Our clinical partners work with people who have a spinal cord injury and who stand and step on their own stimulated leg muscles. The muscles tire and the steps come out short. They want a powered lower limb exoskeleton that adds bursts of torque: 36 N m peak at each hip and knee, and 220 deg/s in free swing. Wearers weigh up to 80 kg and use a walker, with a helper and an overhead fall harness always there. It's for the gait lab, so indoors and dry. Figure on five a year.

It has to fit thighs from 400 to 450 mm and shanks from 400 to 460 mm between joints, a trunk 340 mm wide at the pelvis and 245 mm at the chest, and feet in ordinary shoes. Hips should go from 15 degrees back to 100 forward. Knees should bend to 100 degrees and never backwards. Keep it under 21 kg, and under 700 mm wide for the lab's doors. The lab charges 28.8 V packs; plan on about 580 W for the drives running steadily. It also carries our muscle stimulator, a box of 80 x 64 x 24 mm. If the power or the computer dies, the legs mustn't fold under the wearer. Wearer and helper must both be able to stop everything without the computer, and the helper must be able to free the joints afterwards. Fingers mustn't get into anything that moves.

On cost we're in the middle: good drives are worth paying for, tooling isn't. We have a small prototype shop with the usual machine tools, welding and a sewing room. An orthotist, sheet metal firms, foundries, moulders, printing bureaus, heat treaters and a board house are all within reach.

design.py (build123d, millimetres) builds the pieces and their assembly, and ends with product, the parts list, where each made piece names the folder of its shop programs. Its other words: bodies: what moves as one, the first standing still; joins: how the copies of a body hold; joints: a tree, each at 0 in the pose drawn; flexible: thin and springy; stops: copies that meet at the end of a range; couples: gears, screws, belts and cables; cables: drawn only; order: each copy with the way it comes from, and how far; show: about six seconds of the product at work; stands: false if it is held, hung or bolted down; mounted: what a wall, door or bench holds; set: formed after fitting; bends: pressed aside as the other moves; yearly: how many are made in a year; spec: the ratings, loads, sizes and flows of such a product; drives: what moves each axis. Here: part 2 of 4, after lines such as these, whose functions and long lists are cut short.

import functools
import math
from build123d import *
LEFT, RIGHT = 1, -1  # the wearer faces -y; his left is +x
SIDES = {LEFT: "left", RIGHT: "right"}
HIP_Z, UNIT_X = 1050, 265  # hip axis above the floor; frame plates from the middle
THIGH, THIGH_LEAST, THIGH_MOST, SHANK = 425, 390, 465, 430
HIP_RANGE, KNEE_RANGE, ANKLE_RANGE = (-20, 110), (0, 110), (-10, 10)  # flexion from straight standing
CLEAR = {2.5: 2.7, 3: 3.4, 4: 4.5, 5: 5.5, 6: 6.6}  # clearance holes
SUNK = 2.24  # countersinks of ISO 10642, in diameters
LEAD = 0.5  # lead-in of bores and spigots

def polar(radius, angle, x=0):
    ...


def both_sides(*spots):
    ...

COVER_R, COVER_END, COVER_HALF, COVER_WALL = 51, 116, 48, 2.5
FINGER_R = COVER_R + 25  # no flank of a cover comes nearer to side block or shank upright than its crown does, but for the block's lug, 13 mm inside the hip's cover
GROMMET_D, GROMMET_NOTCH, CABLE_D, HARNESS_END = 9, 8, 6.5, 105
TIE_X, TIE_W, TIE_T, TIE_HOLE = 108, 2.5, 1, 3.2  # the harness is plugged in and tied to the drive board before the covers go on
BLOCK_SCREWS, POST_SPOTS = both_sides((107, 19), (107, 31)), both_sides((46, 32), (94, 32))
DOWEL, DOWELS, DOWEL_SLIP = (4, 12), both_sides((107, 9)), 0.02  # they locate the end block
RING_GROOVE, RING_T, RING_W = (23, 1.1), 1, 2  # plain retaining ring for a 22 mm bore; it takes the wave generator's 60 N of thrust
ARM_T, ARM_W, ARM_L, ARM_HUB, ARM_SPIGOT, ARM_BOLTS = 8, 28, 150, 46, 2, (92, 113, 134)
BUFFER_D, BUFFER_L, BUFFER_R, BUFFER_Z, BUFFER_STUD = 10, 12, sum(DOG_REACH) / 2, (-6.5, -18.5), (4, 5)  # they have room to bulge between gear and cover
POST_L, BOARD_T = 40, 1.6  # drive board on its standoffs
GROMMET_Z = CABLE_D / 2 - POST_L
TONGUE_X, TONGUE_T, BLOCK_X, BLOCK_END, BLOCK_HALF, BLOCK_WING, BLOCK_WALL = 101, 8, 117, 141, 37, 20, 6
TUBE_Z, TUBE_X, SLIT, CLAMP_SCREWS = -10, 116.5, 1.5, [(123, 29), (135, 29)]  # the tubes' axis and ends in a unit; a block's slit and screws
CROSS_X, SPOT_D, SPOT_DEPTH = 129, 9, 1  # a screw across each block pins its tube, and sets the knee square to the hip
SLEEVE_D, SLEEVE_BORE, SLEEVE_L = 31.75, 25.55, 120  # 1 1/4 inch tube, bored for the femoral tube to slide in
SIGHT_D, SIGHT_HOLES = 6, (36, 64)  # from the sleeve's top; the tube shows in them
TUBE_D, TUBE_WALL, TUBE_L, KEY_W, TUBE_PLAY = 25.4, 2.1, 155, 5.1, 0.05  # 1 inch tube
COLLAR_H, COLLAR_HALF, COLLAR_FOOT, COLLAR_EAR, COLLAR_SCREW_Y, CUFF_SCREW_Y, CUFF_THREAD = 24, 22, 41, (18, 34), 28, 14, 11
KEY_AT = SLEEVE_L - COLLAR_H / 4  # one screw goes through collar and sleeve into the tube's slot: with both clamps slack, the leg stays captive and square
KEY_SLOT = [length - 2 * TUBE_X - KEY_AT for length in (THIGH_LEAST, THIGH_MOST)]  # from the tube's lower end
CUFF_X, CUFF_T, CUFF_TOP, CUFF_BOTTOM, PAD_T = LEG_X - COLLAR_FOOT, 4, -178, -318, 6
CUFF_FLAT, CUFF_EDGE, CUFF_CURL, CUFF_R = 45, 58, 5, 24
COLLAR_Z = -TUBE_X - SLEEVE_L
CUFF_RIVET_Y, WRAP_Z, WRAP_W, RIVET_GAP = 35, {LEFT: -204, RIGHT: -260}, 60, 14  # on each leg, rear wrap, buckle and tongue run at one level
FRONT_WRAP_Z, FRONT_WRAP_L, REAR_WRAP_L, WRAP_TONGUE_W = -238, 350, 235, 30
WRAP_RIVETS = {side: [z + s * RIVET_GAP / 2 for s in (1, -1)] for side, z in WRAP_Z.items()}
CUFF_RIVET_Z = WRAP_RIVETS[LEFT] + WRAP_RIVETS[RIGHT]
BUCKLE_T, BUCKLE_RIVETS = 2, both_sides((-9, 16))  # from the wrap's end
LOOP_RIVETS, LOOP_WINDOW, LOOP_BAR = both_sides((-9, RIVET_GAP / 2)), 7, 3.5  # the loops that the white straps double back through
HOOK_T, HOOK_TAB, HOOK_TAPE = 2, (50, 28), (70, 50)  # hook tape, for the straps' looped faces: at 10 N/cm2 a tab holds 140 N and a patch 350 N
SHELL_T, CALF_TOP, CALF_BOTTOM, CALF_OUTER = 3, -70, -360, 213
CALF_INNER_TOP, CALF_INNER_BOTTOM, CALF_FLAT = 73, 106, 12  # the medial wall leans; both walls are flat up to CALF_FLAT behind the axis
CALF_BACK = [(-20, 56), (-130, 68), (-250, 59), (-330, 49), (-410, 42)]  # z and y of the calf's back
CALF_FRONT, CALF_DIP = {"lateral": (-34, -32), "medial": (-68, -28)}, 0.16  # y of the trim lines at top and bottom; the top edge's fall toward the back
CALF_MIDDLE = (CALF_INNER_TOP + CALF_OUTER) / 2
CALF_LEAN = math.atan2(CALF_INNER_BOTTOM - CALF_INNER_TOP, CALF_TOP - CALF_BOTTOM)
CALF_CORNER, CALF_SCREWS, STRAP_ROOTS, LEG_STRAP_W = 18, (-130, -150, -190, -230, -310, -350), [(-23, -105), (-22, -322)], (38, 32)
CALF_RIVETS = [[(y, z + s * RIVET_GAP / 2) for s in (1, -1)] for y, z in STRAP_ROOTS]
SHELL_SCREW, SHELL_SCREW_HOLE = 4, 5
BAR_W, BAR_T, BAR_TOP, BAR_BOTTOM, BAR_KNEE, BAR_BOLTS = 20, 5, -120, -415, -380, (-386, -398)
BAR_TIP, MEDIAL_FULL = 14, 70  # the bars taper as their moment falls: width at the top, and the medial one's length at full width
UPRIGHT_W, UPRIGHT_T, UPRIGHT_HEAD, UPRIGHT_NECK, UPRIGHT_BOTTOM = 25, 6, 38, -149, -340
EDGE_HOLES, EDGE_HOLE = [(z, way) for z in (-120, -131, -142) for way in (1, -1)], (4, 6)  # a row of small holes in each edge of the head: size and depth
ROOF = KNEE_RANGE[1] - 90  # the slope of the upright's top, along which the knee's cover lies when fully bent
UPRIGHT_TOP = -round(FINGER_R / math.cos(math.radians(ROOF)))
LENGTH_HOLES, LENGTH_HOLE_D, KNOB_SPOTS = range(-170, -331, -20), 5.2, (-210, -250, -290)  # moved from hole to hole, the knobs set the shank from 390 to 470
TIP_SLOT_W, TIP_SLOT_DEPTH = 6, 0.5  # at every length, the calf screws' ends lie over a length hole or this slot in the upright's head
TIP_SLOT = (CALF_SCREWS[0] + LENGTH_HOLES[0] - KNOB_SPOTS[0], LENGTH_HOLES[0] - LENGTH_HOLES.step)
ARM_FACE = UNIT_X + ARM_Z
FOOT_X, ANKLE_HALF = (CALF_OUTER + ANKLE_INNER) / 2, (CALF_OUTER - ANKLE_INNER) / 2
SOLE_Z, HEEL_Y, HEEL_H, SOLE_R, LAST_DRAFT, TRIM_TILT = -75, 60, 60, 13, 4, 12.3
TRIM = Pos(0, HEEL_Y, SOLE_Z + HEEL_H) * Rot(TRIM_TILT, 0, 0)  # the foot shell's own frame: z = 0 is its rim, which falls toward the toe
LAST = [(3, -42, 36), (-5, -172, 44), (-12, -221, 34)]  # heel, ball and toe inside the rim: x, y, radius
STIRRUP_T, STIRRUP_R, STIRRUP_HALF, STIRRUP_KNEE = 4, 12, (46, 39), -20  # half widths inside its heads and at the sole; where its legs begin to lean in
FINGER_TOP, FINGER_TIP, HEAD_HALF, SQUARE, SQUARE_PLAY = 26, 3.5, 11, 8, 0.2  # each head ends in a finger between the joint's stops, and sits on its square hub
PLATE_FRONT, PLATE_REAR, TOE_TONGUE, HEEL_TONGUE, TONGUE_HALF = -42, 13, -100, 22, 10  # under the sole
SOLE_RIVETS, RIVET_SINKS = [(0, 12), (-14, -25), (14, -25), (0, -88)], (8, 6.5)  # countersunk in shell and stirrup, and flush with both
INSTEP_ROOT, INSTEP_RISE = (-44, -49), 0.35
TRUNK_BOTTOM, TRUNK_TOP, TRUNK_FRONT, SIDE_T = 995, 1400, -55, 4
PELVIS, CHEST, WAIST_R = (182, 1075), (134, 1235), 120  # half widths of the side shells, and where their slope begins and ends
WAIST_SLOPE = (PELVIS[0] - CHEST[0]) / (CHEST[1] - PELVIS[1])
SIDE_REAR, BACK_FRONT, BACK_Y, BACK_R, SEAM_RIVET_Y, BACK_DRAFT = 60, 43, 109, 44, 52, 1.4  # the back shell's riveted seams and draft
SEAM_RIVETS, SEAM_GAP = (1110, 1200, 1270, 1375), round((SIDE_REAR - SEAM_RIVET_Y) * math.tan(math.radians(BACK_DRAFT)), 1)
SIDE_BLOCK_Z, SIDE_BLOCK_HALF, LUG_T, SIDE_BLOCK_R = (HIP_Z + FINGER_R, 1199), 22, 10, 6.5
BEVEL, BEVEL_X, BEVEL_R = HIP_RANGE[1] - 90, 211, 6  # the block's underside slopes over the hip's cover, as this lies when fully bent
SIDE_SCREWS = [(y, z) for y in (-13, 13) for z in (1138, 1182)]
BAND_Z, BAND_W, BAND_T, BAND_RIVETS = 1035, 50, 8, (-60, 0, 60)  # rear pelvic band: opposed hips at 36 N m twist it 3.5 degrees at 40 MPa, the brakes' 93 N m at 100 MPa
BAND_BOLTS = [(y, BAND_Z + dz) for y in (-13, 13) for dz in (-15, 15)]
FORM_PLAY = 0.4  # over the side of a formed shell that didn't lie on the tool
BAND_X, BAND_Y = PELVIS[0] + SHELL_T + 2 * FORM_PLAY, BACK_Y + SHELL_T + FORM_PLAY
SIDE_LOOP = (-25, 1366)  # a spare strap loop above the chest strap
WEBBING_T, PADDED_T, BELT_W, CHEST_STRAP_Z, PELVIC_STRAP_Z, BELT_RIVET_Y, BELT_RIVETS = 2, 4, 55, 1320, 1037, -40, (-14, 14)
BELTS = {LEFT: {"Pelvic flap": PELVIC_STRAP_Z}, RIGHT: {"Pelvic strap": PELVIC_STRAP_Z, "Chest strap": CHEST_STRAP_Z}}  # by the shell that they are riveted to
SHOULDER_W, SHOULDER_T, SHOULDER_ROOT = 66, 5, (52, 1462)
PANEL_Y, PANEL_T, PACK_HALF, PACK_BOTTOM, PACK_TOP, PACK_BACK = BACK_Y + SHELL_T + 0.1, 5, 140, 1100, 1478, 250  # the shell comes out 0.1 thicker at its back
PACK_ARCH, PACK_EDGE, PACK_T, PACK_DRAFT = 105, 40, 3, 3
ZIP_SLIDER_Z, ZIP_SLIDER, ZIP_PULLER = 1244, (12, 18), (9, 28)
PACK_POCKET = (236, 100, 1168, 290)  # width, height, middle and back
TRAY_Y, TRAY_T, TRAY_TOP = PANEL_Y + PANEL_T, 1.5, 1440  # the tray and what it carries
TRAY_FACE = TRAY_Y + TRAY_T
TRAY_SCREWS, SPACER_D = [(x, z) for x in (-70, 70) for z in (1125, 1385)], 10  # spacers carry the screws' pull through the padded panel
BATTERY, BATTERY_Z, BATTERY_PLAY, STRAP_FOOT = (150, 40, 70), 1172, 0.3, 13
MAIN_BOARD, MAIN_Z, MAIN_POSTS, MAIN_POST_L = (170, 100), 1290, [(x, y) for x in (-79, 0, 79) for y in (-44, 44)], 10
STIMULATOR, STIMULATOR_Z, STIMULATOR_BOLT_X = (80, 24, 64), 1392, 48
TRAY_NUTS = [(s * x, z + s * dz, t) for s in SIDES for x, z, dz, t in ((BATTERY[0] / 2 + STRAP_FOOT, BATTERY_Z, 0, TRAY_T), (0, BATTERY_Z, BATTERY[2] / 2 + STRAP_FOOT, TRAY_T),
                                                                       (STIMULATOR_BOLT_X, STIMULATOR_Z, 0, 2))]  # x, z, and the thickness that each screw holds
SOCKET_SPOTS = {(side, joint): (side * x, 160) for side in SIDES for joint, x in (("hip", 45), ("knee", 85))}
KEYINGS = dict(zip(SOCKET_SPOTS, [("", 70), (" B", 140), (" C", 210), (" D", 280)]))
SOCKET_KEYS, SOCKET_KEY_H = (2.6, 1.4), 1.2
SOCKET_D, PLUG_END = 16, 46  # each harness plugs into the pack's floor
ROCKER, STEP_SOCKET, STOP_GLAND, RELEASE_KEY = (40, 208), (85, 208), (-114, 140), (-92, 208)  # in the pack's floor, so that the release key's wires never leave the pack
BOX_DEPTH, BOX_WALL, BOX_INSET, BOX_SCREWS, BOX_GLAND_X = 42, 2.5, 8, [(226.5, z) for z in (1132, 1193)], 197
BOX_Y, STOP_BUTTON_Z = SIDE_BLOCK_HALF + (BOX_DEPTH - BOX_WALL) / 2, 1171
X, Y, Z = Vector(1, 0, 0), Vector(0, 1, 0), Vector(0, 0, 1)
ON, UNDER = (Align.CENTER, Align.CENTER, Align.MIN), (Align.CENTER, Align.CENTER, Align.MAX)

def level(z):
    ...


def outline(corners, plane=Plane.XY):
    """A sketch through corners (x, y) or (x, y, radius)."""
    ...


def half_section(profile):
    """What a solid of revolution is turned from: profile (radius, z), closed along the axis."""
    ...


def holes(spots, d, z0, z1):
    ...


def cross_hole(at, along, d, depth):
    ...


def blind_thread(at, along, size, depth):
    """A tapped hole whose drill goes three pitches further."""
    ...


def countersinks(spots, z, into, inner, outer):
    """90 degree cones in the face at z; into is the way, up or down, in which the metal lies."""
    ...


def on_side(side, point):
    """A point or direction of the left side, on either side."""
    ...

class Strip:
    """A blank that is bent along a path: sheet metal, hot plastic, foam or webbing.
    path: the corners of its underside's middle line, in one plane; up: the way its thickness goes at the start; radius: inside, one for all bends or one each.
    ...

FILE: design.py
def make_buffer():
    with BuildPart() as buffer:
        (stud, length), r = BUFFER_STUD, BUFFER_D / 2
        revolve(half_section([(stud / 2, -length), (stud / 2, 0), (r, 0), (r, BUFFER_L)]))
    return buffer.part


def make_grommet():
    """Slit at the top, where the harness clips in."""
    with BuildPart() as grommet:
        r, bore = GROMMET_D / 2, CABLE_D / 2
        revolve(outline([(bore, 0.9), (r + 1.2, 0.9), (r + 1.2, 0), (r, 0), (r, -COVER_WALL), (r + 1.2, -COVER_WALL), (r + 1.2, -COVER_WALL - 1), (bore, -COVER_WALL - 1)], Plane.XZ))
        Box(GROMMET_D, 0.4, GROMMET_D, align=(Align.MIN, Align.CENTER, Align.CENTER), mode=Mode.SUBTRACT)
    return grommet.part


def make_cable_tie():
    """Round the harness, and through the drive board's two holes."""
    with BuildPart() as tie:
        for grow, mode in ((TIE_T, Mode.ADD), (0, Mode.SUBTRACT)):
            r, low, high = CABLE_D / 2 + grow, -POST_L - BOARD_T - grow, GROMMET_Z + CABLE_D / 2 + grow
            extrude(outline([(-r, low, grow), (r, low, grow), (r, high, r - 0.1), (-r, high, r - 0.1)], Plane.YZ.offset(TIE_X)), TIE_W / 2, both=True, mode=mode)
        with Locations((TIE_X, CABLE_D / 2 + 2.2, GROMMET_Z - 1)):
            Box(4, 4, 4)
    return tie.part


def make_retaining_ring():
    with BuildPart() as ring:
        Cylinder(RING_GROOVE[0] / 2, RING_T, align=UNDER)
        holes([(0, 0)], RING_GROOVE[0] - 2 * RING_W, 0, -RING_T)
        Box(RING_GROOVE[0], 3, RING_T, align=(Align.MIN, Align.CENTER, Align.MAX), mode=Mode.SUBTRACT)
    return ring.part


def make_o_ring():
    with BuildPart() as ring:
        Torus((53 + 1.5) / 2, 1.5 / 2)
    return ring.part


def make_magnet(d, height):
    with BuildPart() as magnet:
        Cylinder(d / 2, height, align=ON)
    return magnet.part


def make_bearing_ring(bearing, inner):
    bore, outside, width, race = bearing
    with BuildPart() as ring:
        Cylinder((race if inner else outside) / 2, width, align=ON)
        holes([(0, 0)], bore if inner else race + 0.1, 0, width)
    return ring.part


# ---------------------------------------------------------------- thigh
def ring_radius(tube):
    return round(tube / 2) + BLOCK_WALL


def spot_face(tube):
    """Where the cross screw's head sits on a block."""
    return CROSS_X, 0, TUBE_Z + ring_radius(tube) - SPOT_DEPTH


def block_section(tube):
    """Seen along the tube: a ring between two wings."""
    with BuildSketch(Plane.YZ.offset(BLOCK_X)) as sketch:
        with Locations((0, TUBE_Z)):
            Circle(ring_radius(tube))
            RectangleRounded(2 * BLOCK_HALF, BLOCK_WING, 2)
        fillet([v for v in sketch.vertices() if abs(abs(v.Y - TUBE_Z) - BLOCK_WING / 2) < 1e-3 and abs(v.X) < BLOCK_HALF - 5], 5.5)
    return sketch.sketch


def make_end_block(tube):
    """Screwed to the frame plate's square end; its slit ring clamps a femoral tube."""
    with BuildPart() as block:
        extrude(block_section(tube), BLOCK_END - BLOCK_X)
        with Locations(((TONGUE_X + BLOCK_X) / 2, 0, 0)):
            Box(BLOCK_X - TONGUE_X, 2 * BLOCK_HALF, TONGUE_T, align=UNDER)
        cross_hole((TUBE_X, 0, TUBE_Z), (1, 0, 0), tube + TUBE_PLAY, BLOCK_END)
        with Locations(Plane((BLOCK_END, 0, TUBE_Z), z_dir=(-1, 0, 0))):
            Cone((tube + TUBE_PLAY) / 2 + LEAD, (tube + TUBE_PLAY) / 2, LEAD, align=ON, mode=Mode.SUBTRACT)
        with Locations((BLOCK_END, BLOCK_HALF, TUBE_Z)):
            Box(2 * (BLOCK_END - TUBE_X), 2 * BLOCK_HALF, SLIT, mode=Mode.SUBTRACT)
        holes(BLOCK_SCREWS, 5, 0, -TONGUE_T)
        holes(CLAMP_SCREWS, CLEAR[5], 0, TUBE_Z)
        holes(CLAMP_SCREWS, 5, TUBE_Z, -BLOCK_WING)
        holes(DOWELS, DOWEL[0], 0, -TONGUE_T)
        cross_hole(spot_face(tube), (0, 0, 1), SPOT_D, SPOT_DEPTH)
        cross_hole(spot_face(tube), (0, 0, -1), 5, ring_radius(tube))
    return block.part


SLEEVE_HOLES = [((1, 0), CROSS_X - TUBE_X, KEY_W), ((0, -1), KEY_AT, KEY_W), *(((1, 0), at, SIGHT_D) for at in SIGHT_HOLES)]  # the way out, the depth below its top, the size


def make_femoral_sleeve():
    """Hangs from the hip block, and guides the tube."""
    with BuildPart() as sleeve:
        Cylinder(SLEEVE_D / 2, SLEEVE_L, align=UNDER)
        holes([(0, 0)], SLEEVE_BORE, 0, -SLEEVE_L)
        for z, into in ((0, -1), (-SLEEVE_L, 1)):
            countersinks([(0, 0)], z, into, SLEEVE_BORE, SLEEVE_BORE + 2 * LEAD)
        for out, depth, d in SLEEVE_HOLES:
            cross_hole((0, 0, -depth), (*out, 0), d, SLEEVE_D)
    return sleeve.part


def make_femoral_tube():
    """Stands in the knee block; the key screw in its slot stops it from turning and ends its travel."""
    with BuildPart() as tube:
        Cylinder(TUBE_D / 2, TUBE_L, align=ON)
        holes([(0, 0)], TUBE_D - 2 * TUBE_WALL, 0, TUBE_L)
        with BuildSketch(Plane.XZ):
            with Locations((0, sum(KEY_SLOT) / 2)):
                SlotCenterToCenter(KEY_SLOT[1] - KEY_SLOT[0], KEY_W, rotation=90)
        extrude(amount=TUBE_D, mode=Mode.SUBTRACT)
        cross_hole((0, 0, CROSS_X - TUBE_X), (1, 0, 0), KEY_W, TUBE_D)
    return tube.part


EAR_X, COLLAR_REAR = COLLAR_EAR[0] / 2, COLLAR_HALF - 1
COLLAR = [(-COLLAR_FOOT, -COLLAR_HALF, 2), (COLLAR_HALF, -COLLAR_HALF, 16), (COLLAR_HALF, COLLAR_REAR, 9), (EAR_X, COLLAR_REAR, 3), (EAR_X, COLLAR_EAR[1], 3),
          (-EAR_X, COLLAR_EAR[1], 3), (-EAR_X, COLLAR_REAR, 3), (-COLLAR_FOOT, COLLAR_REAR, 2)]


def make_cuff_collar():
    """A double clamp: its upper half grips the sleeve's end, its lower half the tube. A cross cut lets each close alone."""
    with BuildPart() as collar:
        extrude(outline(COLLAR), COLLAR_H / 2, both=True)
        for way, seat in ((1, SLEEVE_D + TUBE_PLAY), (-1, TUBE_D + TUBE_PLAY)):
            holes([(0, 0)], seat, 0, way * COLLAR_H)
            countersinks([(0, 0)], way * COLLAR_H / 2, -way, seat, seat + 2 * LEAD)
            cross_hole((0, COLLAR_SCREW_Y, way * COLLAR_H / 4), (1, 0, 0), CLEAR[5], EAR_X)
            cross_hole((0, COLLAR_SCREW_Y, way * COLLAR_H / 4), (-1, 0, 0), 5, EAR_X)
        Box(SLIT, COLLAR_EAR[1], COLLAR_H, align=(Align.CENTER, Align.MIN, Align.CENTER), mode=Mode.SUBTRACT)
        Box(COLLAR_HALF, 2 * COLLAR_EAR[1], SLIT, align=(Align.MIN, Align.CENTER, Align.CENTER), mode=Mode.SUBTRACT)
        cross_hole((0, 0, COLLAR_H / 4), (0, -1, 0), 5, COLLAR_HALF)
        for y in (CUFF_SCREW_Y, -CUFF_SCREW_Y):
            blind_thread((-COLLAR_FOOT, y, 0), (1, 0, 0), 5, CUFF_THREAD)
    return collar.part


def cuff_strip(inset, thickness, margin):
    """The cuff, or its pad inside it: flat in the middle, curled toward the thigh. x = 0 is the cuff's outer face."""
    turn = math.atan2(CUFF_CURL, CUFF_EDGE - CUFF_FLAT)
    flat = CUFF_FLAT - inset * math.tan(turn / 2)
    edge = (-CUFF_CURL - inset * math.cos(turn), CUFF_EDGE - inset * math.sin(turn))
    strip = Strip([(edge[0], -edge[1], 0), (-inset, -flat, 0), (-inset, flat, 0), (edge[0], edge[1], 0)], (-math.cos(turn), math.sin(turn), 0), thickness, CUFF_R + CUFF_T - inset - thickness)
    top, bottom = -CUFF_TOP + margin, -CUFF_BOTTOM - margin
    return strip, [(0, top, 7), (strip.length, top, 7), (strip.length, bottom, 7), (0, bottom, 7)]


def thigh_cuff():
    strip, shape = cuff_strip(0, CUFF_T, 0)
    return strip.cut(shape, [((0, y * CUFF_SCREW_Y, COLLAR_Z), 1, CLEAR[5]) for y in (1, -1)] + [((0, y * CUFF_RIVET_Y, z), 1, 4.1) for y in (1, -1) for z in CUFF_RIVET_Z])


def cuff_pad():
    strip, shape = cuff_strip(CUFF_T, PAD_T, 2)
    return strip.cut(shape)


def front_thigh_strap(side):
    """This one goes through the rear one's buckle and back onto its own hook and loop; they close round a thigh of up to 550 mm."""
    x, end = side * CUFF_X, FRONT_WRAP_L
    if side == LEFT:
        strip = Strip.draped((x, -25, FRONT_WRAP_Z), -Y, X, PADDED_T, [(41, 83, -25, 25), (39, 100, 2, 37)], end)
    else:
        strip = Strip([(*p, FRONT_WRAP_Z) for p in ((x, -25), (x, -100), (-224, -156), (-300, -73), (-300, 60))], -X, PADDED_T, (30, 8, 30))
        strip.length = end
    top, bottom = (side * (FRONT_WRAP_Z - WRAP_Z[side] - s * WRAP_TONGUE_W / 2) for s in (1, -1))  # the tongue's edges
    shape = {LEFT: [(0, top, 4), (end, top, 6), (end, bottom, 6), (204, bottom, 0), (115, 56, 0), (0, 56, 4)],
             RIGHT: [(0, 52, 4), (36, 52, 8), (62, top, 8), (end, top, 6), (end, bottom, 6), (strip.bends[-1]["start"].X - 4, bottom, 0), (160, -56, 0), (0, -56, 4)]}[side]
    return strip.cut(shape, [((x, -CUFF_RIVET_Y, at), 0, 4.1) for at in CUFF_RIVET_Z])


def rear_thigh_strap(side):
    rivet = Vector(side * CUFF_X, CUFF_RIVET_Y, WRAP_Z[side])
    folds = {LEFT: [(24, 46, 6, 8), (80, 178, 41, 12)], RIGHT: [(54, 148, -53, 8)]}[side]
    strip = Strip.draped(rivet - Y * 10, Y, side * X, PADDED_T, folds, REAR_WRAP_L)
    buckle = [((strip.places[-1] * Pos(strip.length + x, y)).position, -1, 4.1) for x, y in BUCKLE_RIVETS]
    return strip.cut(WRAP_W, [((rivet.X, rivet.Y, z), 0, 4.1) for z in WRAP_RIVETS[side]] + buckle)


# ---------------------------------------------------------------- shank and foot
def calf_inner(z):
    """x of the calf shell's outside on the medial side."""
    return CALF_INNER_TOP + (CALF_TOP - z) * math.tan(CALF_LEAN)


def calf_model(inset, front):
    """The calf as a solid: flat cheeks and a round back."""
    sections = []
    for z, back in CALF_BACK:
        a, b = calf_inner(z) + inset / math.cos(CALF_LEAN), CALF_OUTER - inset
        with BuildSketch(level(z)) as section:
            with BuildLine():
                EllipticalCenterArc(((a + b) / 2, CALF_FLAT), (b - a) / 2, back - inset - CALF_FLAT, start_angle=0, arc_size=180)
                Polyline((a, CALF_FLAT), (a, front), (b, front), (b, CALF_FLAT))
            make_face()
        sections.append(section.sketch)
    with BuildPart() as model:
        loft(sections)
    return model.part


def calf_trim(wall):
    """What stays of one wall, seen from the side, as (y, z, radius)."""
    top, bottom = CALF_FRONT[wall]
    rim = lambda y: CALF_TOP - CALF_DIP * (y - CALF_FRONT["medial"][0])
    return [(top, rim(top), CALF_CORNER), (bottom, CALF_BOTTOM, CALF_CORNER), (100, CALF_BOTTOM), (100, rim(100))]


def calf_holes():
    """Each hole's place on the inside, its way out, its size and its countersink."""
    wall, screw, rivet = CALF_OUTER - SHELL_T, (SHELL_SCREW_HOLE, SUNK * SHELL_SCREW), (4.1, RIVET_SINKS[0])
    return [*((Vector(wall, 0, z), X, *screw) for z in CALF_SCREWS), *((Vector(wall, y, z), X, *rivet) for y, z in sum(CALF_RIVETS, [])),
            *((Vector(calf_inner(z), 0, z) - MEDIAL_OUT * SHELL_T, MEDIAL_OUT, *screw) for z in MEDIAL_SCREWS), *((at, MEDIAL_OUT, *rivet) for which in (0, 1) for at in loop_rivets(which))]


def sunk_hole(at, along, d, sink):
    """Through a shell, from its inside."""
    cross_hole(at - along, along, d, SHELL_T + 2)
    with Locations(Plane(at - along * LEAD, z_dir=along)):
        Cone(sink / 2 + LEAD, d / 2, (sink - d) / 2 + LEAD, align=ON, mode=Mode.SUBTRACT)


@functools.cache
def make_calf_shell():
    with BuildPart() as walls:
        extrude(outline(calf_trim("lateral"), Plane.YZ.offset(CALF_MIDDLE)), CALF_MIDDLE)
        extrude(outline(calf_trim("medial"), Plane.YZ), CALF_MIDDLE)
    outside, inside = calf_model(0, -80), calf_model(SHELL_T, -90)
    with BuildPart() as shell:
        add(outside)
        add(inside, mode=Mode.SUBTRACT)
        add(walls.part, mode=Mode.INTERSECT)
        for hole in calf_holes():
            sunk_hole(*hole)
    return shell.part


def upright_outline():
    """Seen from the side; its own z points away from the leg, and its x down."""
    head, bar = UPRIGHT_HEAD / 2, UPRIGHT_W / 2
    half = [(head * math.tan(math.radians(ROOF)) - UPRIGHT_TOP, head, 8), (-UPRIGHT_NECK, head, 6), (14 - UPRIGHT_NECK, bar, 12), (-UPRIGHT_BOTTOM, bar, 8)]
    return outline([(-UPRIGHT_TOP, 0, 12), *half, *((x, -y, r) for x, y, r in half[::-1])])


HEAD_T = ARM_FACE - CALF_OUTER - BAR_T


def edge_holes():
    return [((-z, way * UPRIGHT_HEAD / 2, HEAD_T / 2), (0, -way, 0)) for z, way in EDGE_HOLES]


def make_shank_upright():
    with BuildPart() as upright:
        extrude(upright_outline(), HEAD_T)
        with Locations((-UPRIGHT_NECK, 0, UPRIGHT_T)):
            Box(SHANK, 2 * UPRIGHT_HEAD, HEAD_T, align=(Align.MIN, Align.CENTER, Align.MIN), mode=Mode.SUBTRACT)
        holes([(at, 0) for at in ARM_BOLTS], 6, 0, HEAD_T)
        holes([(-z, 0) for z in LENGTH_HOLES], LENGTH_HOLE_D, 0, HEAD_T)
        with BuildSketch():
            SlotCenterPoint((-sum(TIP_SLOT) / 2, 0), (-TIP_SLOT[1], 0), TIP_SLOT_W)
        extrude(amount=TIP_SLOT_DEPTH, mode=Mode.SUBTRACT)
        for at, along in edge_holes():
            cross_hole(at, along, *EDGE_HOLE)
    return upright.part


MEDIAL_TOP, MEDIAL_SCREWS, MEDIAL_OUT = -212, (-225, -290, -345), Vector(-math.cos(CALF_LEAN), 0, -math.sin(CALF_LEAN))


def side_bar(strip, full):
    half = [(0, BAR_TIP / 2, 5), (strip.length - full, BAR_W / 2, 0), (strip.length, BAR_W / 2, 1)]
    return strip.cut([(x, -y, r) for x, y, r in half] + half[::-1])


def lateral_bar():
    """It carries the knee's torque, and keeps its full width up to the top knob. Its underside lies on the calf shell; x = 0 is the middle of the foot."""
    strip = Strip([(ANKLE_HALF, 0, BAR_TOP), (ANKLE_HALF, 0, BAR_BOTTOM)], (1, 0, 0), BAR_T, 0)
    strip.drilled = [((ANKLE_HALF, 0, z), (1, 0, 0), d, tapped) for spots, d, tapped in ((KNOB_SPOTS, 5, True), (CALF_SCREWS, SHELL_SCREW, True), (BAR_BOLTS, CLEAR[5], False)) for z in spots]
    return side_bar(strip, KNOB_SPOTS[0] - BAR_BOTTOM)


def medial_bar():
    strip = Strip([(calf_inner(MEDIAL_TOP) - FOOT_X, 0, MEDIAL_TOP), (-ANKLE_HALF, 0, BAR_KNEE), (-ANKLE_HALF, 0, BAR_BOTTOM)], MEDIAL_OUT, BAR_T, 8, 0.43)
    strip.drilled = [((calf_inner(z) - FOOT_X, 0, z), MEDIAL_OUT, SHELL_SCREW, True) for z in MEDIAL_SCREWS] + [((-ANKLE_HALF, 0, z), (-1, 0, 0), CLEAR[5], False) for z in BAR_BOLTS]
    return side_bar(strip, MEDIAL_FULL)


def stirrup():
    """One piece from joint to joint, with a tongue to the ball of the foot and one under the heel."""
    (head, heel), sole = STIRRUP_HALF, SOLE_Z - SHELL_T
    leg = [(head, FINGER_TOP), (head, STIRRUP_KNEE), (heel, sole)]
    strip = Strip([(-x, 0, z) for x, z in leg] + [(x, 0, z) for x, z in leg[::-1]], (-1, 0, 0), STIRRUP_T, STIRRUP_R, 0.43)
    corner = strip.bends[1]
    flare, plate, tongue = corner["start"].X - 5, corner["start"].X + corner["allowance"] + 1, strip.length / 2 - TONGUE_HALF
    whole = lambda half: half + [(strip.length - along, y, r) for along, y, r in half[::-1]]
    edge = lambda way, plate_y, end: whole([(0, way * FINGER_TIP, 3), (FINGER_TOP, way * HEAD_HALF, 0), (flare, way * HEAD_HALF, 8), (plate, -plate_y, 0), (tongue, -end, 10)])
    front, rear = edge(1, PLATE_FRONT, TOE_TONGUE), edge(-1, PLATE_REAR, HEEL_TONGUE)
    return strip.cut(front + rear[::-1], windows=[((s * head, 0, 0), stretch, SQUARE + SQUARE_PLAY, SQUARE + SQUARE_PLAY) for s, stretch in ((-1, 0), (1, 4))])


def make_stirrup():
    plate, under = stirrup().bent(), SOLE_Z - SHELL_T - STIRRUP_T
    with BuildPart() as drilled:
        add(plate)
        holes(SOLE_RIVETS, 4.1, under, SOLE_Z)
        countersinks(SOLE_RIVETS, under, 1, 4.1, RIVET_SINKS[1])
    return drilled.part


def make_drilled(strip):
    """A bent bar whose holes are drilled and tapped afterwards."""
    bar = strip.bent()
    with BuildPart() as drilled:
        add(bar)
        for at, along, d, _ in strip.drilled:
            cross_hole(at, along, d, strip.thickness)
    return drilled.part


def last_outline(grow, z):
    """Heel, ball and toe, joined by their tangents."""
    rounds = [LAST[k] for k in (0, 1, 2, 1)]
    normals = []
    for (x0, y0, r0), (x1, y1, r1) in zip(rounds, rounds[1:] + rounds[:1]):
        angle = math.atan2(y1 - y0, x1 - x0) - math.acos((r0 - r1) / math.hypot(x1 - x0, y1 - y0))
        normals.append(Vector(math.cos(angle), math.sin(angle)))
    with BuildSketch(level(z)) as sketch:
        with BuildLine():
            for k, (x, y, r) in enumerate(rounds):
                (x1, y1, r1), come, go = rounds[(k + 1) % 4], normals[k - 1], normals[k]
                TangentArc(Vector(x, y) + come * (r + grow), Vector(x, y) + go * (r + grow), tangent=(-come.Y, come.X))
                Line(Vector(x, y) + go * (r + grow), Vector(x1, y1) + go * (r1 + grow))
        make_face()
    return sketch.sketch


@functools.cache
def last(grow):
    """The foot's model, or the outside of the shell that is drawn over it."""
    draft, above = math.radians(LAST_DRAFT), 25
    with BuildPart() as model:
        extrude(last_outline(grow / math.cos(draft) + above * math.tan(draft), above), -2 * HEEL_H, taper=LAST_DRAFT)
        sole = Plane(TRIM.inverse() * Pos(0, 0, SOLE_Z - grow))
        split(bisect_by=sole)
        fillet(model.faces().filter_by(sole)[0].edges(), SOLE_R + grow)
    return model.part


def foot_wall(way):
    """At the instep strap, on the medial (-1) or the lateral (1) wall: a point, the wall's normal, and the way the strap rises."""
    at, out = max((TRIM * last(SHELL_T)).find_intersection_points(Axis((0, *INSTEP_ROOT), (1, 0, 0))), key=lambda hit: way * hit[0].X)
    rise = Vector(0, -INSTEP_RISE, 1)
    return at, out, (rise - out * rise.dot(out)).normalized()


def instep_rivets():
    at, out, rise = foot_wall(-1)
    return [at + rise.cross(out) * s * RIVET_GAP / 2 for s in (1, -1)]


def foot_holes():
    """In the shell's own frame: place on the inside, way out, size, and countersink."""
    medial, lateral = foot_wall(-1)[1], foot_wall(1)[1]
    spots = [*((at - medial * SHELL_T, medial) for at in instep_rivets()), *((at, lateral) for at in loop_rivets(2)), *((Vector(x, y, SOLE_Z), -Z) for x, y in SOLE_RIVETS)]
    return [(Plane(TRIM).to_local_coords(p), way.rotate(Axis.X, -TRIM_TILT), 4.1, RIVET_SINKS[0]) for p, way in spots]


@functools.cache
def make_foot_shell():
    outside, inside, rivets = last(SHELL_T), last(0), foot_holes()
    with BuildPart() as shell:
        add(outside)
        add(inside, mode=Mode.SUBTRACT)
        split(bisect_by=Plane.XY, keep=Keep.BOTTOM)
        for hole in rivets:
            sunk_hole(*hole)
    return shell.part


LEG_STRAPS, LEG_STRAP_L, STRAP_LAP = ("Calf strap", "Shin strap", "Instep strap"), (364, 274, 327), 9


@functools.cache
def shut_strap(which):
    """A strap of the left leg: across the front, through its loop on the far wall, and back onto itself. Gives the strap and the place of its loop."""
    if which < 2:
        y, z = STRAP_ROOTS[which]
        outer_y, inner_y, bar_y, near_r, far_r = [(-68, -112, -73, 30, 24), (-58, -60, -42, 24, 14)][which]
        start, heading, up, far, out = Vector(CALF_OUTER, y + STRAP_LAP, z), Vector(0, -1, 0), Vector(1, 0, 0), Vector(calf_inner(z), bar_y, z), MEDIAL_OUT
        front, ahead = Vector(CALF_OUTER, outer_y, z), Vector(outer_y - inner_y, calf_inner(z) - CALF_OUTER, 0).normalized()
    else:
        (root, up, heading), (wall, out, rise), near_r, far_r = foot_wall(-1), foot_wall(1), 22, 22
        start, far, front, ahead = root - heading * STRAP_LAP, wall + rise * 21, root + heading * 68, Vector(0, -INSTEP_RISE, 1).normalized()
    strip, gap = Strip([start, start + heading], up, WEBBING_T, 0), BUCKLE_T / 2
    strip.onto(front, ahead, near_r)
    strip.onto(far + out * (FORM_PLAY - gap - WEBBING_T), out, far_r)
    turn = strip.flat(far, -1)[0]
    loop = strip.places[-1] * Pos(turn + 1.5 * LOOP_BAR + LOOP_WINDOW, 0, WEBBING_T + gap) * Rot(0, 0, 180)
    strip.fold(turn, 180, 0, 2 * gap)
    strip.onto(front + ahead * (2 * WEBBING_T + HOOK_T), -ahead, far_r + WEBBING_T + HOOK_T)
    strip.length = LEG_STRAP_L[which]
    return strip, loop


def loop_rivets(which):
    """On the left leg, on the shell's inside."""
    return [(shut_strap(which)[1] * Pos(x, y, -FORM_PLAY - SHELL_T)).position for x, y in LOOP_RIVETS]


def leg_strap(side, which):
    """Calf (0), shin (1) and instep (2) straps, from like blanks on both legs."""
    rivets = [(CALF_OUTER, y, z) for y, z in CALF_RIVETS[which]] if which < 2 else instep_rivets()
    if side == LEFT:
        strip = shut_strap(which)[0]
    elif which < 2:
        folds = [[(38, -164, 41, 6)], [(37, 175, 37, 6), (140, -178, 0, 2)]][which]
        strip = Strip.draped(Vector(-CALF_OUTER, *STRAP_ROOTS[which]) + Y * STRAP_LAP, -Y, -X, WEBBING_T, folds, LEG_STRAP_L[which])
    else:
        at, out, rise = (on_side(side, v) for v in foot_wall(-1))
        strip = Strip.draped(at - rise * STRAP_LAP, rise, out, WEBBING_T, [(80, 174, -14, 8), (35, 36, 55, 7)], LEG_STRAP_L[which])
    return strip.cut(LEG_STRAP_W[min(which, 1)], [(on_side(side, p), 0, 4.1) for p in rivets])


# A double-action ankle joint of the orthotic trade
JOINT_W, JOINT_NECK, JOINT_JAW, JOINT_TOP, CHANNEL_PLAY = 30, 27, 14, BAR_KNEE + SHANK - 2, 0.2
JOINT_BACK, JOINT_BOSS, HUB_D, HUB_HEAD, PIVOT_HEAD = STIRRUP_HALF[0] - ANKLE_HALF, 2.5, 12, 16, (15, 1.5)
JOINT_SEAT = JOINT_BACK + STIRRUP_T


def finger_room():
    """What the stirrup's head sweeps; its two flanks are the ankle's stops."""
    lean, reach = math.atan2(HEAD_HALF - FINGER_TIP, FINGER_TOP), FINGER_TOP + 1.5
    flank = [Vector(HEAD_HALF + 0.03 - z * math.tan(lean), z).rotate(Axis.Z, ANKLE_RANGE[0]) for z in (5, reach)]
    half = [(JOINT_W, -JOINT_W), (JOINT_W, flank[0].Y), *((p.X, p.Y) for p in flank)]
    return outline(half + [(0, reach)] + [(-y, z) for y, z in half[::-1]], Plane.YZ.offset(JOINT_BACK))


def make_ankle_body():
    half, neck = JOINT_W / 2, JOINT_NECK / 2
    shape = [(half, -JOINT_JAW, 8), (half, 22, 4), (neck, 28), (neck, JOINT_TOP, 3)]
    with BuildPart() as body:
        extrude(outline(shape + [(-y, *rest) for y, *rest in shape[::-1]], Plane.YZ.offset(JOINT_BACK)), BAR_T - JOINT_BACK)
        with Locations((0, 0, BAR_BOTTOM + SHANK)):  # the side bar's channel, whose walls take the moment
            Box(JOINT_W, BAR_W + CHANNEL_PLAY, JOINT_TOP, align=(Align.MIN, Align.CENTER, Align.MIN), mode=Mode.SUBTRACT)
        extrude(finger_room(), STIRRUP_T + 0.2, mode=Mode.SUBTRACT)
        cross_hole((JOINT_BACK, 0, 0), (1, 0, 0), HUB_D + 0.06, JOINT_W)
        for z in BAR_BOLTS:
            cross_hole((0, 0, z + SHANK), (-1, 0, 0), 5, -JOINT_BACK)
    return body.part


def make_ankle_hub():
    """It turns with the stirrup, against the joint's springs."""
    with BuildPart() as hub:
        with Locations(Plane.YZ.offset(JOINT_SEAT)):
            Box(SQUARE, SQUARE, STIRRUP_T - 0.2, align=UNDER)
            Cylinder(HUB_D / 2, BAR_T + JOINT_BOSS - JOINT_SEAT, align=ON)
        with Locations(Plane.YZ.offset(BAR_T + 0.05)):
            Cylinder(HUB_HEAD / 2, JOINT_BOSS, align=ON)
        cross_hole((JOINT_BACK, 0, 0), (1, 0, 0), 5, 11)
    return hub.part


def make_pivot_screw():
    with BuildPart() as screw:
        across, height = PIVOT_HEAD
        revolve(half_section([(2, -9), (2.5, -8.5), (2.5, 0), (across / 2, 0), (across / 2, 0.6), (across / 2 - 1.5, height)]))
        with BuildSketch(level(height)):
            RegularPolygon(1.5, 6, major_radius=False)
        extrude(amount=-2.5, mode=Mode.SUBTRACT)
    return screw.part


# ---------------------------------------------------------------- trunk
WAIST_TURN = math.atan(WAIST_SLOPE)

def flank(z):
    """x of the side shell's outside, on its straight stretches, and the normal there."""
    if PELVIS[1] < z < CHEST[1]:
        return PELVIS[0] - (z - PELVIS[1]) * WAIST_SLOPE, Vector(math.cos(WAIST_TURN), 0, math.sin(WAIST_TURN)), 1
    return (PELVIS[0], Vector(1, 0, 0), 0) if z <= PELVIS[1] else (CHEST[0], Vector(1, 0, 0), 2)


def waist(grow, bottom, top):
    """The trunk's side line, moved outward by grow: (x, z) of its ends and corners."""
    rise = grow * math.tan(WAIST_TURN / 2)
    return [(PELVIS[0] + grow, bottom), (PELVIS[0] + grow, PELVIS[1] + rise), (CHEST[0] + grow, CHEST[1] + rise), (CHEST[0] + grow, top)]


def side_strip(side, inset, thickness, front, rear, margin):
    strip = Strip([(side * x, 0, z) for x, z in waist(-inset, TRUNK_BOTTOM + margin, TRUNK_TOP - margin)], (-side, 0, 0), thickness, (WAIST_R - inset - thickness, WAIST_R + inset))
    return strip, [(0, side * front, 22), (strip.length, side * front, 28), (strip.length, side * rear, 8), (0, side * rear, 8)]


def side_shell(side):
    strip, shape = side_strip(side, 0, SIDE_T, TRUNK_FRONT, SIDE_REAR, 0)
    spots = [(SEAM_RIVET_Y, z, 4.1) for z in SEAM_RIVETS] + [(y, z, CLEAR[5]) for y, z in SIDE_SCREWS] + [(BELT_RIVET_Y, z + dz, 4.1) for z in BELTS[side].values() for dz in BELT_RIVETS]
    spots += [(SIDE_LOOP[0] + y, SIDE_LOOP[1] + x, 4.1) for x, y in LOOP_RIVETS]
    return strip.cut(shape, [((side * flank(z)[0], y, z), flank(z)[2], d) for y, z, d in spots])


def side_liner():
    half = (SIDE_REAR - TRUNK_FRONT) / 2 - 1
    strip, shape = side_strip(LEFT, SIDE_T, PAD_T, -half, half, 1)
    return strip.cut([(x, y, 24) for x, y, _ in shape])


def trunk_model(grow, front):
    """The back as a solid; its sides open toward the front by the draft, from the side shells' rear edge on."""
    wider = grow + (SIDE_REAR - front) * math.tan(math.radians(BACK_DRAFT))
    right = waist(wider, TRUNK_BOTTOM - 20, TRUNK_TOP + 20)
    right = [(*corner, r) for corner, r in zip(right, (0, WAIST_R + wider, WAIST_R - wider, 0))]
    with BuildPart() as model:
        extrude(outline(right + [(-x, z, r) for x, z, r in right[::-1]], Plane.XZ.offset(-front)), front - BACK_Y - grow, taper=BACK_DRAFT)
        fillet([e for e in model.edges().group_by(Axis.Y)[-1] if abs(e.center().X) > 1], BACK_R + grow)
    return model.part


def back_holes():
    seam = [(Vector(s * flank(z)[0], SEAM_RIVET_Y, z), Vector(s * flank(z)[1].X, 0, flank(z)[1].Z), 4.1) for s in SIDES for z in SEAM_RIVETS]
    back = [(x, BAND_Z, 4.1) for x in BAND_RIVETS] + [(x, z, CLEAR[5]) for x, z in TRAY_SCREWS]
    return seam + [(Vector(x, BACK_Y, z), Vector(0, 1, 0), d) for x, z, d in back]


def make_back_shell():
    outside, inside = trunk_model(SHELL_T, BACK_FRONT), trunk_model(0, BACK_FRONT - 1)
    with BuildPart() as shell:
        add(outside)
        add(inside, mode=Mode.SUBTRACT)
        with Locations((0, 0, TRUNK_BOTTOM)):
            Box(4 * PELVIS[0], 4 * BACK_Y, TRUNK_TOP - TRUNK_BOTTOM, align=ON, mode=Mode.INTERSECT)
        for at, along, d in back_holes():
            cross_hole(at - along, along, d, SHELL_T + 2)
    return shell.part


def back_pad():
    strip = Strip([(0, BACK_Y, TRUNK_TOP - 4), (0, BACK_Y, TRUNK_BOTTOM + 4)], (0, -1, 0), PAD_T, 0)
    end, narrow, wide = strip.length, CHEST[0] - BACK_R - 3, PELVIS[0] - BACK_R - 3
    half = [(0, narrow, 12), (TRUNK_TOP - CHEST[1], narrow, 60), (TRUNK_TOP - PELVIS[1], wide, 60), (end, wide, 12)]
    return strip.cut(half + [(x, -y, r) for x, y, r in half[::-1]])


LUG_X = BAND_X + BAND_T
SIDE_BLOCK = [(ARM_FACE, SIDE_BLOCK_Z[0], 1), (ARM_FACE, SIDE_BLOCK_Z[1], 1), (flank(SIDE_BLOCK_Z[1])[0], SIDE_BLOCK_Z[1], 1), (flank(SIDE_BLOCK_Z[0])[0], SIDE_BLOCK_Z[0], 1),
              (LUG_X, SIDE_BLOCK_Z[0], SIDE_BLOCK_R), (LUG_X, BAND_Z - BAND_W / 2, 2), (LUG_X + LUG_T, BAND_Z - BAND_W / 2, 2), (LUG_X + LUG_T, SIDE_BLOCK_Z[0], SIDE_BLOCK_R)]
SIDE_WALL, SIDE_FLOOR, SIDE_FACE = 9, 4, 6  # walls of the pocket in its rear
POCKET_CHAMFER = 26  # it leaves metal over the bevel
POCKET_LOW, POCKET_HIGH, POCKET_OUTER = SIDE_BLOCK_Z[0] + SIDE_FACE, SIDE_BLOCK_Z[1] - SIDE_FLOOR, ARM_FACE - SIDE_WALL
SIDE_POCKET = [(x, z, SIDE_BLOCK_R) for x, z in ((flank(POCKET_LOW)[0] + SIDE_WALL, POCKET_LOW), (POCKET_OUTER - POCKET_CHAMFER, POCKET_LOW), (POCKET_OUTER, POCKET_LOW + POCKET_CHAMFER),
                                                 (POCKET_OUTER, POCKET_HIGH), (flank(POCKET_HIGH)[0] + SIDE_WALL, POCKET_HIGH))]


def side_block_holes(side):
    """Drawn on the left. Place, way in, size, and the depth that is tapped (None: through the wall)."""
    return ([((ARM_FACE, 0, HIP_Z + at), (-1, 0, 0), 6, 11 if at == ARM_BOLTS[0] else None) for at in ARM_BOLTS]
            + [((flank(z)[0], y, z), tuple(flank(z)[1]), 5, None) for y, z in SIDE_SCREWS]
            + [((x, SIDE_BLOCK_HALF, z), (0, -1, 0), 4, 10) for x, z in BOX_SCREWS if side == RIGHT])


def make_side_block(side):
    """Carries the hip's upright on the side shell and on the pelvic band."""
    bevel = Plane(Location((0, 0, HIP_Z), (-BEVEL, 0, 0)) * Plane.XZ.location)
    with BuildPart() as block:
        extrude(outline(SIDE_BLOCK, Plane.XZ), SIDE_BLOCK_HALF, both=True)
        extrude(outline(SIDE_POCKET, Plane.XZ.offset(-SIDE_BLOCK_HALF)), 2 * SIDE_BLOCK_HALF - SIDE_FLOOR, mode=Mode.SUBTRACT)
        extrude(outline([(BEVEL_X, 0), (UNIT_X, 0), (UNIT_X, FINGER_R), (BEVEL_X, FINGER_R, BEVEL_R)], bevel), FINGER_R, mode=Mode.SUBTRACT)
        for at, along, size, depth in side_block_holes(side):
            if depth:
                blind_thread(at, along, size, depth)
            else:
                cross_hole(at, along, size, SIDE_WALL + 3)
        for y, z in BAND_BOLTS:
            cross_hole((LUG_X, y, z), (1, 0, 0), CLEAR[6], LUG_T)
        if side == RIGHT:
            mirror(about=Plane.YZ, mode=Mode.REPLACE)
    return block.part


def box_outline(inset):
    low, high = SIDE_BLOCK_Z[0] + inset, SIDE_BLOCK_Z[1] - inset
    inner = lambda z: flank(z)[0] + BOX_INSET + inset / math.cos(WAIST_TURN)
    return outline([(-x, z, 4 - inset) for x, z in ((ARM_FACE - inset, low), (ARM_FACE - inset, high), (inner(high), high), (inner(low), low))], Plane.XZ.offset(-SIDE_BLOCK_HALF))


def make_stop_box():
    """Open toward the right side block, which shuts it."""
    with BuildPart() as box:
        extrude(box_outline(0), -BOX_DEPTH)
        extrude(box_outline(BOX_WALL), BOX_WALL - BOX_DEPTH, mode=Mode.SUBTRACT)
        for x, z in BOX_SCREWS:
            with Locations(Plane((-x, SIDE_BLOCK_HALF, z), z_dir=(0, 1, 0))):
                Cylinder(4.2, BOX_DEPTH, align=ON)
            cross_hole((-x, SIDE_BLOCK_HALF, z), (0, 1, 0), CLEAR[4], BOX_DEPTH)
        cross_hole((-ARM_FACE, BOX_Y, STOP_BUTTON_Z), (1, 0, 0), 22.4, BOX_WALL)
        cross_hole((-BOX_GLAND_X, BOX_Y, SIDE_BLOCK_Z[0]), (0, 0, 1), 12.4, BOX_WALL)
    return box.part


def pelvic_band():
    path = [(BAND_X, -SIDE_BLOCK_HALF, BAND_Z), (BAND_X, BAND_Y, BAND_Z), (-BAND_X, BAND_Y, BAND_Z), (-BAND_X, -SIDE_BLOCK_HALF, BAND_Z)]
    strip = Strip(path, (1, 0, 0), BAND_T, BACK_R + SHELL_T)
    strip.drilled = [((s * BAND_X, y, z), (s, 0, 0), 6, True) for s in SIDES for y, z in BAND_BOLTS] + [((x, BAND_Y, BAND_Z), (0, 1, 0), 4.1, False) for x in BAND_RIVETS]
    return strip.cut(BAND_W)


CHEST_TAPE_Y, BELT_FRONT, BELT_END_R = -48, TRUNK_FRONT - 4, 18  # where the hook tape begins on the left side shell; the straps' way across the front, and their rounded ends
# The pelvic belt shuts in front, where a seated wearer reaches it: a flap from the left lies 340 mm over the strap from the right. A pelvis 260 mm deep takes 85 mm more,
# and the whole hook strip grips until 170 mm are let out. It holds 750 N, against 310 N under two braked hips and 510 N when they slip
PELVIC_LAP, HOOK_STRIP, FLAP_GRIP = 340, (150, 50), 20


def belt(side, z, way):
    """Riveted to the shell on that side, forward round its edge, and on along way."""
    x = side * flank(z)[0]
    strip = Strip([(*p, z) for p in ((x, BELT_RIVET_Y + 14), (x, way[0][1]), *way)], (side, 0, 0), WEBBING_T, 5)
    half = [(0, BELT_W / 2, 3), (strip.length, BELT_W / 2, BELT_END_R)]
    return strip.cut([(at, -y, r) for at, y, r in half] + half[::-1], [((x, BELT_RIVET_Y, z + dz), 0, 4.1) for dz in BELT_RIVETS])


def chest_strap():
    over = CHEST[0] + HOOK_T
    return belt(RIGHT, CHEST_STRAP_Z, [(over, BELT_FRONT), (over, CHEST_TAPE_Y + HOOK_TAPE[0] + 1), (PACK_HALF + 9, 158)])


def pelvic_strap():
    return belt(RIGHT, PELVIC_STRAP_Z, [(PELVIC_LAP / 2, BELT_FRONT)])


def pelvic_flap():
    return belt(LEFT, PELVIC_STRAP_Z, [(-PELVIC_LAP / 2, BELT_FRONT - WEBBING_T - HOOK_T)])


# Each shoulder strap is a pad, a side-release buckle that opens it, and a webbing that is pulled through the buckle's ladder: 560 to 760 mm from seam to seam.
SHOULDER_L, SHOULDER_TIP, SHOULDER_TAPER, CLASP_LAP = 530, 40, 85, 25  # the pad's length, its width at the end, the length of its taper, and how far the buckle is sewn onto it
CLASP, CLASP_AT, CLASP_DIP = (65, 32, 7), (157, 25, 1236), 15  # the buckle's size, where it hangs, and its slope down toward the pack
CLASP_SEAM, CLASP_WINDOW, CLASP_BAR_X, CLASP_BAR_D, CLASP_PLAY = 38, (42, 59), 47, 3.6, 0.05  # along the buckle
TAIL_L, TAIL_W, TAIL_T, TAIL_LAP = 300, 25, 1.5, 24  # the webbing is sewn to the pack's panel, and points up at its buckle
TAIL_Z = 0.25  # the webbing's loaded strand runs below this level of the buckle, and pinches the tail against the end bar


def clasp_plane(side):
    return Plane(on_side(side, CLASP_AT), x_dir=(0, *polar(1, -CLASP_DIP)), z_dir=side * X)


def shoulder_strap(side):
    """The pad, sewn to the top of the pack's panel."""
    folds = {LEFT: [(20, 106, -11, 17), (30, -86, -38, 73), (56, -58, 3, 67), (24, -86, 35, 11)],
             RIGHT: [(19, 100, -6, 11), (49, -49, 15, 65), (82, -79, 40, 22), (70, -74, -51, 11)]}[side]
    strip = Strip.draped((side * SHOULDER_ROOT[0], PANEL_Y, SHOULDER_ROOT[1]), -Z, -Y, SHOULDER_T, folds, SHOULDER_L)
    strip.onto(clasp_plane(side).offset(-SHOULDER_T).origin, side * X, 11)
    half = [(0, SHOULDER_W / 2, 3), (SHOULDER_L - SHOULDER_TAPER, SHOULDER_W / 2, 20), (SHOULDER_L, SHOULDER_TIP / 2, 8)]
    return strip.cut([(at, -y, r) for at, y, r in half] + half[::-1])


def shoulder_webbing(side):
    """From the panel forward, round the buckle's bar, back under its end bar, and down."""
    clasp, out, corner_r, bar_r = clasp_plane(side), side * X, 18, CLASP_BAR_D / 2 + CLASP_PLAY
    bar, (run, rise) = clasp.from_local_coords((CLASP_BAR_X, 0, TAIL_Z)), polar(1, CLASP_DIP)
    root_x = PACK_HALF - TAIL_LAP
    level_length = abs(bar.X) - root_x + PANEL_Y - bar.Y - 2 * (corner_r + TAIL_T) + math.pi / 2 * (corner_r + TAIL_T / 2)
    strip = Strip.draped((side * root_x, PANEL_Y, bar.Z - level_length * rise / run), (side * run, 0, rise), -Y, TAIL_T, [], TAIL_L)
    strip.onto(bar, -out, corner_r)
    strip.fold(strip.flat(bar, -1)[0], -215, 0, bar_r)
    strip.fold(strip.onto(bar, out, 2) + 60, 176, side * 52, 2)
    return strip.cut(TAIL_W)


def make_shoulder_buckle():
    (length, width, height), slot = CLASP, TAIL_W + 1
    with BuildPart() as buckle:
        with BuildSketch():
            RectangleRounded(length, width, 4, align=(Align.MIN, Align.CENTER))
            with Locations(*both_sides((CLASP_LAP, width / 2 + 5))):
                Circle(9, mode=Mode.SUBTRACT)  # where the fingers press the prongs
            with Locations((sum(CLASP_WINDOW) / 2, 0)):
                Rectangle(CLASP_WINDOW[1] - CLASP_WINDOW[0], slot, mode=Mode.SUBTRACT)
        extrude(amount=height)
        with Locations((length, 0)):
            Box(2 * (length - CLASP_BAR_X), slot, TAIL_Z + TAIL_T, align=ON, mode=Mode.SUBTRACT)
        with Locations((CLASP_SEAM, 0, height)):
            Box(0.6, width, 1, align=UNDER, mode=Mode.SUBTRACT)
        with Locations((CLASP_BAR_X, 0, TAIL_Z + CLASP_PLAY + CLASP_BAR_D / 2)):
            Cylinder(CLASP_BAR_D / 2, slot + 2, rotation=(90, 0, 0))
    return buckle.part


def pack_outline(grow, y, bottom=PACK_BOTTOM):
    half, top, arch = PACK_HALF + grow, PACK_TOP + grow, PACK_ARCH + grow
    return outline([(-half, bottom), (half, bottom), (half, top, arch), (-half, top, arch)], Plane.XZ.offset(-y))


def pack_panel():
    strip = Strip([(0, PANEL_Y, PACK_BOTTOM), (0, PANEL_Y, PACK_TOP)], (0, 1, 0), PANEL_T, 0)
    shape = [(0, -PACK_HALF, 2), (strip.length, -PACK_HALF, PACK_ARCH), (strip.length, PACK_HALF, PACK_ARCH), (0, PACK_HALF, 2)]
    return strip.cut(shape, [((x, PANEL_Y, z), 0, SPACER_D + 0.4) for x, z in TRAY_SCREWS])


def pack_model(inset, front=TRAY_Y):
    """The backpack with its pocket, as a solid that runs on below the tray."""
    width, height, middle, back = PACK_POCKET
    lean = (TRAY_Y - front) * math.tan(math.radians(PACK_DRAFT))
    with BuildPart() as body:
        extrude(pack_outline(lean - inset, front, PACK_BOTTOM - 30), front + inset - PACK_BACK, taper=PACK_DRAFT)
        fillet([e for e in body.edges().group_by(Axis.Y)[-1] if e.center().Z > PACK_BOTTOM], PACK_EDGE - inset)
    with BuildPart() as pocket:
        with BuildSketch(Plane.XZ.offset(2 * PACK_EDGE - PACK_BACK)):
            with Locations((0, middle)):
                RectangleRounded(width + 8 - 2 * inset, height + 8 - 2 * inset, 34 - inset)
        extrude(amount=PACK_BACK - 2 * PACK_EDGE + inset - back, taper=PACK_DRAFT)
        fillet(pocket.edges().group_by(Axis.Y)[-1], 20 - inset)
        add(body.part)
        fillet(pocket.edges(Select.NEW), 3 + inset)
    return pocket.part


def make_backpack():
    outside, inside = pack_model(0), pack_model(PACK_T, TRAY_Y - 1)
    with BuildPart() as bag:
        add(outside)
        add(inside, mode=Mode.SUBTRACT)
        split(bisect_by=level(PACK_BOTTOM))
    return bag.part


def make_zip():
    """Sewn to panel and bag, round the sides and the top."""
    with BuildPart() as zip_:
        extrude(pack_outline(1.2, PANEL_Y + 1), -16)
        extrude(pack_outline(2.6, TRAY_Y + 1), -5)
        extrude(pack_outline(-0.2, PANEL_Y), -20, mode=Mode.SUBTRACT)
        beside = Plane((PACK_HALF + 1.2, TRAY_Y + 3.5, ZIP_SLIDER_Z), x_dir=Y, z_dir=X)
        with BuildSketch(beside):
            RectangleRounded(*ZIP_SLIDER, 2)
        extrude(amount=3)
        with BuildSketch(beside.offset(3)):
            RectangleRounded(*ZIP_PULLER, 3, align=(Align.CENTER, Align.MAX))
            with Locations((0, 5 - ZIP_PULLER[1])):
                Circle(2, mode=Mode.SUBTRACT)
        extrude(amount=1.5)
    return zip_.part


def tray():
    """The electronics' plate; its flange is the backpack's floor."""
    depth = PACK_BACK - PACK_T - 2
    strip = Strip([(0, TRAY_Y, TRAY_TOP), (0, TRAY_Y, PACK_BOTTOM), (0, depth, PACK_BOTTOM)], (0, 1, 0), TRAY_T, 2, 0.43)
    wide, end = PACK_HALF - PACK_T - 8, strip.length
    wall = [(x, z, 6.4) for x, z in TRAY_SCREWS] + [(x, MAIN_Z + y, 4.2) for x, y in MAIN_POSTS] + [(x, z, 5.4) for x, z, _ in TRAY_NUTS]
    floor = [(x, y, SOCKET_D + 0.2) for x, y in SOCKET_SPOTS.values()] + [(*STOP_GLAND, 12.2), (*STEP_SOCKET, 12.2), (*RELEASE_KEY, 16.2)]
    return strip.cut([(0, -wide, 90), (end, -wide, PACK_EDGE), (end, wide, PACK_EDGE), (0, wide, 90)],
                     [((x, TRAY_Y, z), 0, d) for x, z, d in wall] + [((x, y, PACK_BOTTOM), 1, d) for x, y, d in floor], [((*ROCKER, PACK_BOTTOM), 1, 12.9, 19.2)])


def hold_down(way, size, top):
    """A hat over the battery, along way."""
    half, bolt = size / 2 + BATTERY_PLAY, size / 2 + STRAP_FOOT
    at = lambda along, y: Vector(0, TRAY_FACE + y, BATTERY_Z) + Vector(way) * along
    path = [at(-bolt - 7, 0), at(-half, 0), at(-half, top), at(half, top), at(half, 0), at(bolt + 7, 0)]
    return Strip(path, (0, 1, 0), TRAY_T, 2, 0.43).cut(30, [(at(-bolt, 0), 0, CLEAR[4]), (at(bolt, 0), 4, CLEAR[4])])


def battery_strap():
    return hold_down((1, 0, 0), BATTERY[0], BATTERY[1])


def battery_hoop():
    return hold_down((0, 0, 1), BATTERY[2], BATTERY[1] + TRAY_T)


def main_board_outline():
    with BuildSketch() as sketch:
        RectangleRounded(*MAIN_BOARD, 3)
    return sketch.sketch


def make_main_board():
    with BuildPart() as board:
        extrude(main_board_outline(), BOARD_T)
        holes(MAIN_POSTS, 3.2, 0, BOARD_T)
    return board.part


# ---------------------------------------------------------------- other bought pieces
def make_battery(size, corner):
    with BuildPart() as pack:
        Box(*size, align=(Align.CENTER, Align.MIN, Align.CENTER))
        fillet(pack.edges().filter_by(Axis.Z), corner)
    return pack.part


def make_stimulator():
    with BuildPart() as unit:
        Box(*STIMULATOR, align=(Align.CENTER, Align.MIN, Align.CENTER))
        fillet(unit.edges().filter_by(Axis.Y), 5)
        Box(2 * STIMULATOR_BOLT_X + 12, 2, 20, align=(Align.CENTER, Align.MIN, Align.CENTER))
        for s in SIDES:
            cross_hole((s * STIMULATOR_BOLT_X, 0, 0), (0, 1, 0), CLEAR[4], 2)
    return unit.part


def make_stop_button():
    with BuildPart() as button:
        revolve(half_section([(10, -40), (10, -14), (11, -14), (11, 0), (14.5, 0), (14.5, 4), (9, 5), (9, 10), (16, 11), (16, 17), (12, 21)]))
    return button.part


def make_release_key():
    """A key switch: one way frees the hips, the other the knees. It springs back when let go."""
    with BuildPart() as switch:
        revolve(half_section([(7, -30), (7, -12), (8, -12), (8, 0), (9.5, 0), (9.5, 2), (8, 3)]))
        with Locations((0, 0, 3)):
            Box(7, 1.6, 6, align=UNDER, mode=Mode.SUBTRACT)
    return switch.part


def socket_insert(angle, play):
    """The socket's mouth with its two keys, or the plug's nose, which is smaller by play."""
    r = (SOCKET_D - 3) / 2
    with BuildSketch(level(9)) as sketch:
        Circle(r - play)
        for turn, width in zip((0, angle), SOCKET_KEYS):
            with PolarLocations(r, 1, turn):
                Rectangle(2 * (SOCKET_KEY_H + play), width + 2 * play, mode=Mode.SUBTRACT)
    return sketch.sketch


def make_harness_socket(unit):
    with BuildPart() as socket:
        r = SOCKET_D / 2
        revolve(half_section([(r - 1.5, -16), (r - 1.5, -9), (r, -9), (r, 0), (r + 2, 0), (r + 2, 2), (r, 2), (r, 9)]))
        extrude(socket_insert(KEYINGS[unit][1], 0), -7, mode=Mode.SUBTRACT)
    return socket.part


def make_harness_plug(unit):
    """Its ring screws onto the socket, and its tail grips the cable."""
    with BuildPart() as plug:
        r = SOCKET_D / 2
        revolve(half_section([(r + 1.5, 2.5), (r + 1.5, 15), (r, 16), (r, 34), (CABLE_D / 2 + 1.5, PLUG_END)]))
        holes([(0, 0)], SOCKET_D, 2.5, 9)
        extrude(socket_insert(KEYINGS[unit][1], 0.1), -6.5)
    return plug.part


def make_step_socket():
    """The wearer's hand switch plugs in here."""
    with BuildPart() as socket:
        revolve(half_section([(4.5, -14), (4.5, -9), (6, -9), (6, 0), (8, 0), (8, 3), (6, 3), (6, 7)]))
        holes([(0, 0)], 8, 1, 7)
    return socket.part


def make_rocker():
    with BuildPart() as switch:
        Box(19, 12.7, 11, align=UNDER)
        Box(7.8, 4.8, 17.1, align=UNDER)
        Box(21, 15, 2, align=ON)
        extrude(outline([(-8.3, 2), (8.3, 2), (8.3, 5), (0, 3), (-8.3, 3)], Plane.XZ), 5, both=True)
    return switch.part


def make_gland():
    with BuildPart() as gland:
        revolve(half_section([(6, -8), (6, 5.5), (8.35, 5.5), (8.35, 16), (7.9, 17.1), (6, 22)]))
        with BuildSketch():
            RegularPolygon(7.5, 6, major_radius=False)
        extrude(amount=3.5)
        holes([(0, 0)], CABLE_D, -8, 22)
    return gland.part


def make_nut(size, flats, height):
    with BuildPart() as nut:
        with BuildSketch():
            RegularPolygon(flats / 2, 6, major_radius=False)
            Circle(size / 2, mode=Mode.SUBTRACT)
        extrude(amount=height)
    return nut.part


def make_bush(size, profile):
    """Heat-set inserts, clinch nuts, standoffs and spacers."""
    with BuildPart() as bush:
        revolve(outline([(size / 2, profile[0][1]), *profile, (size / 2, profile[-1][1])], Plane.XZ))
    return bush.part
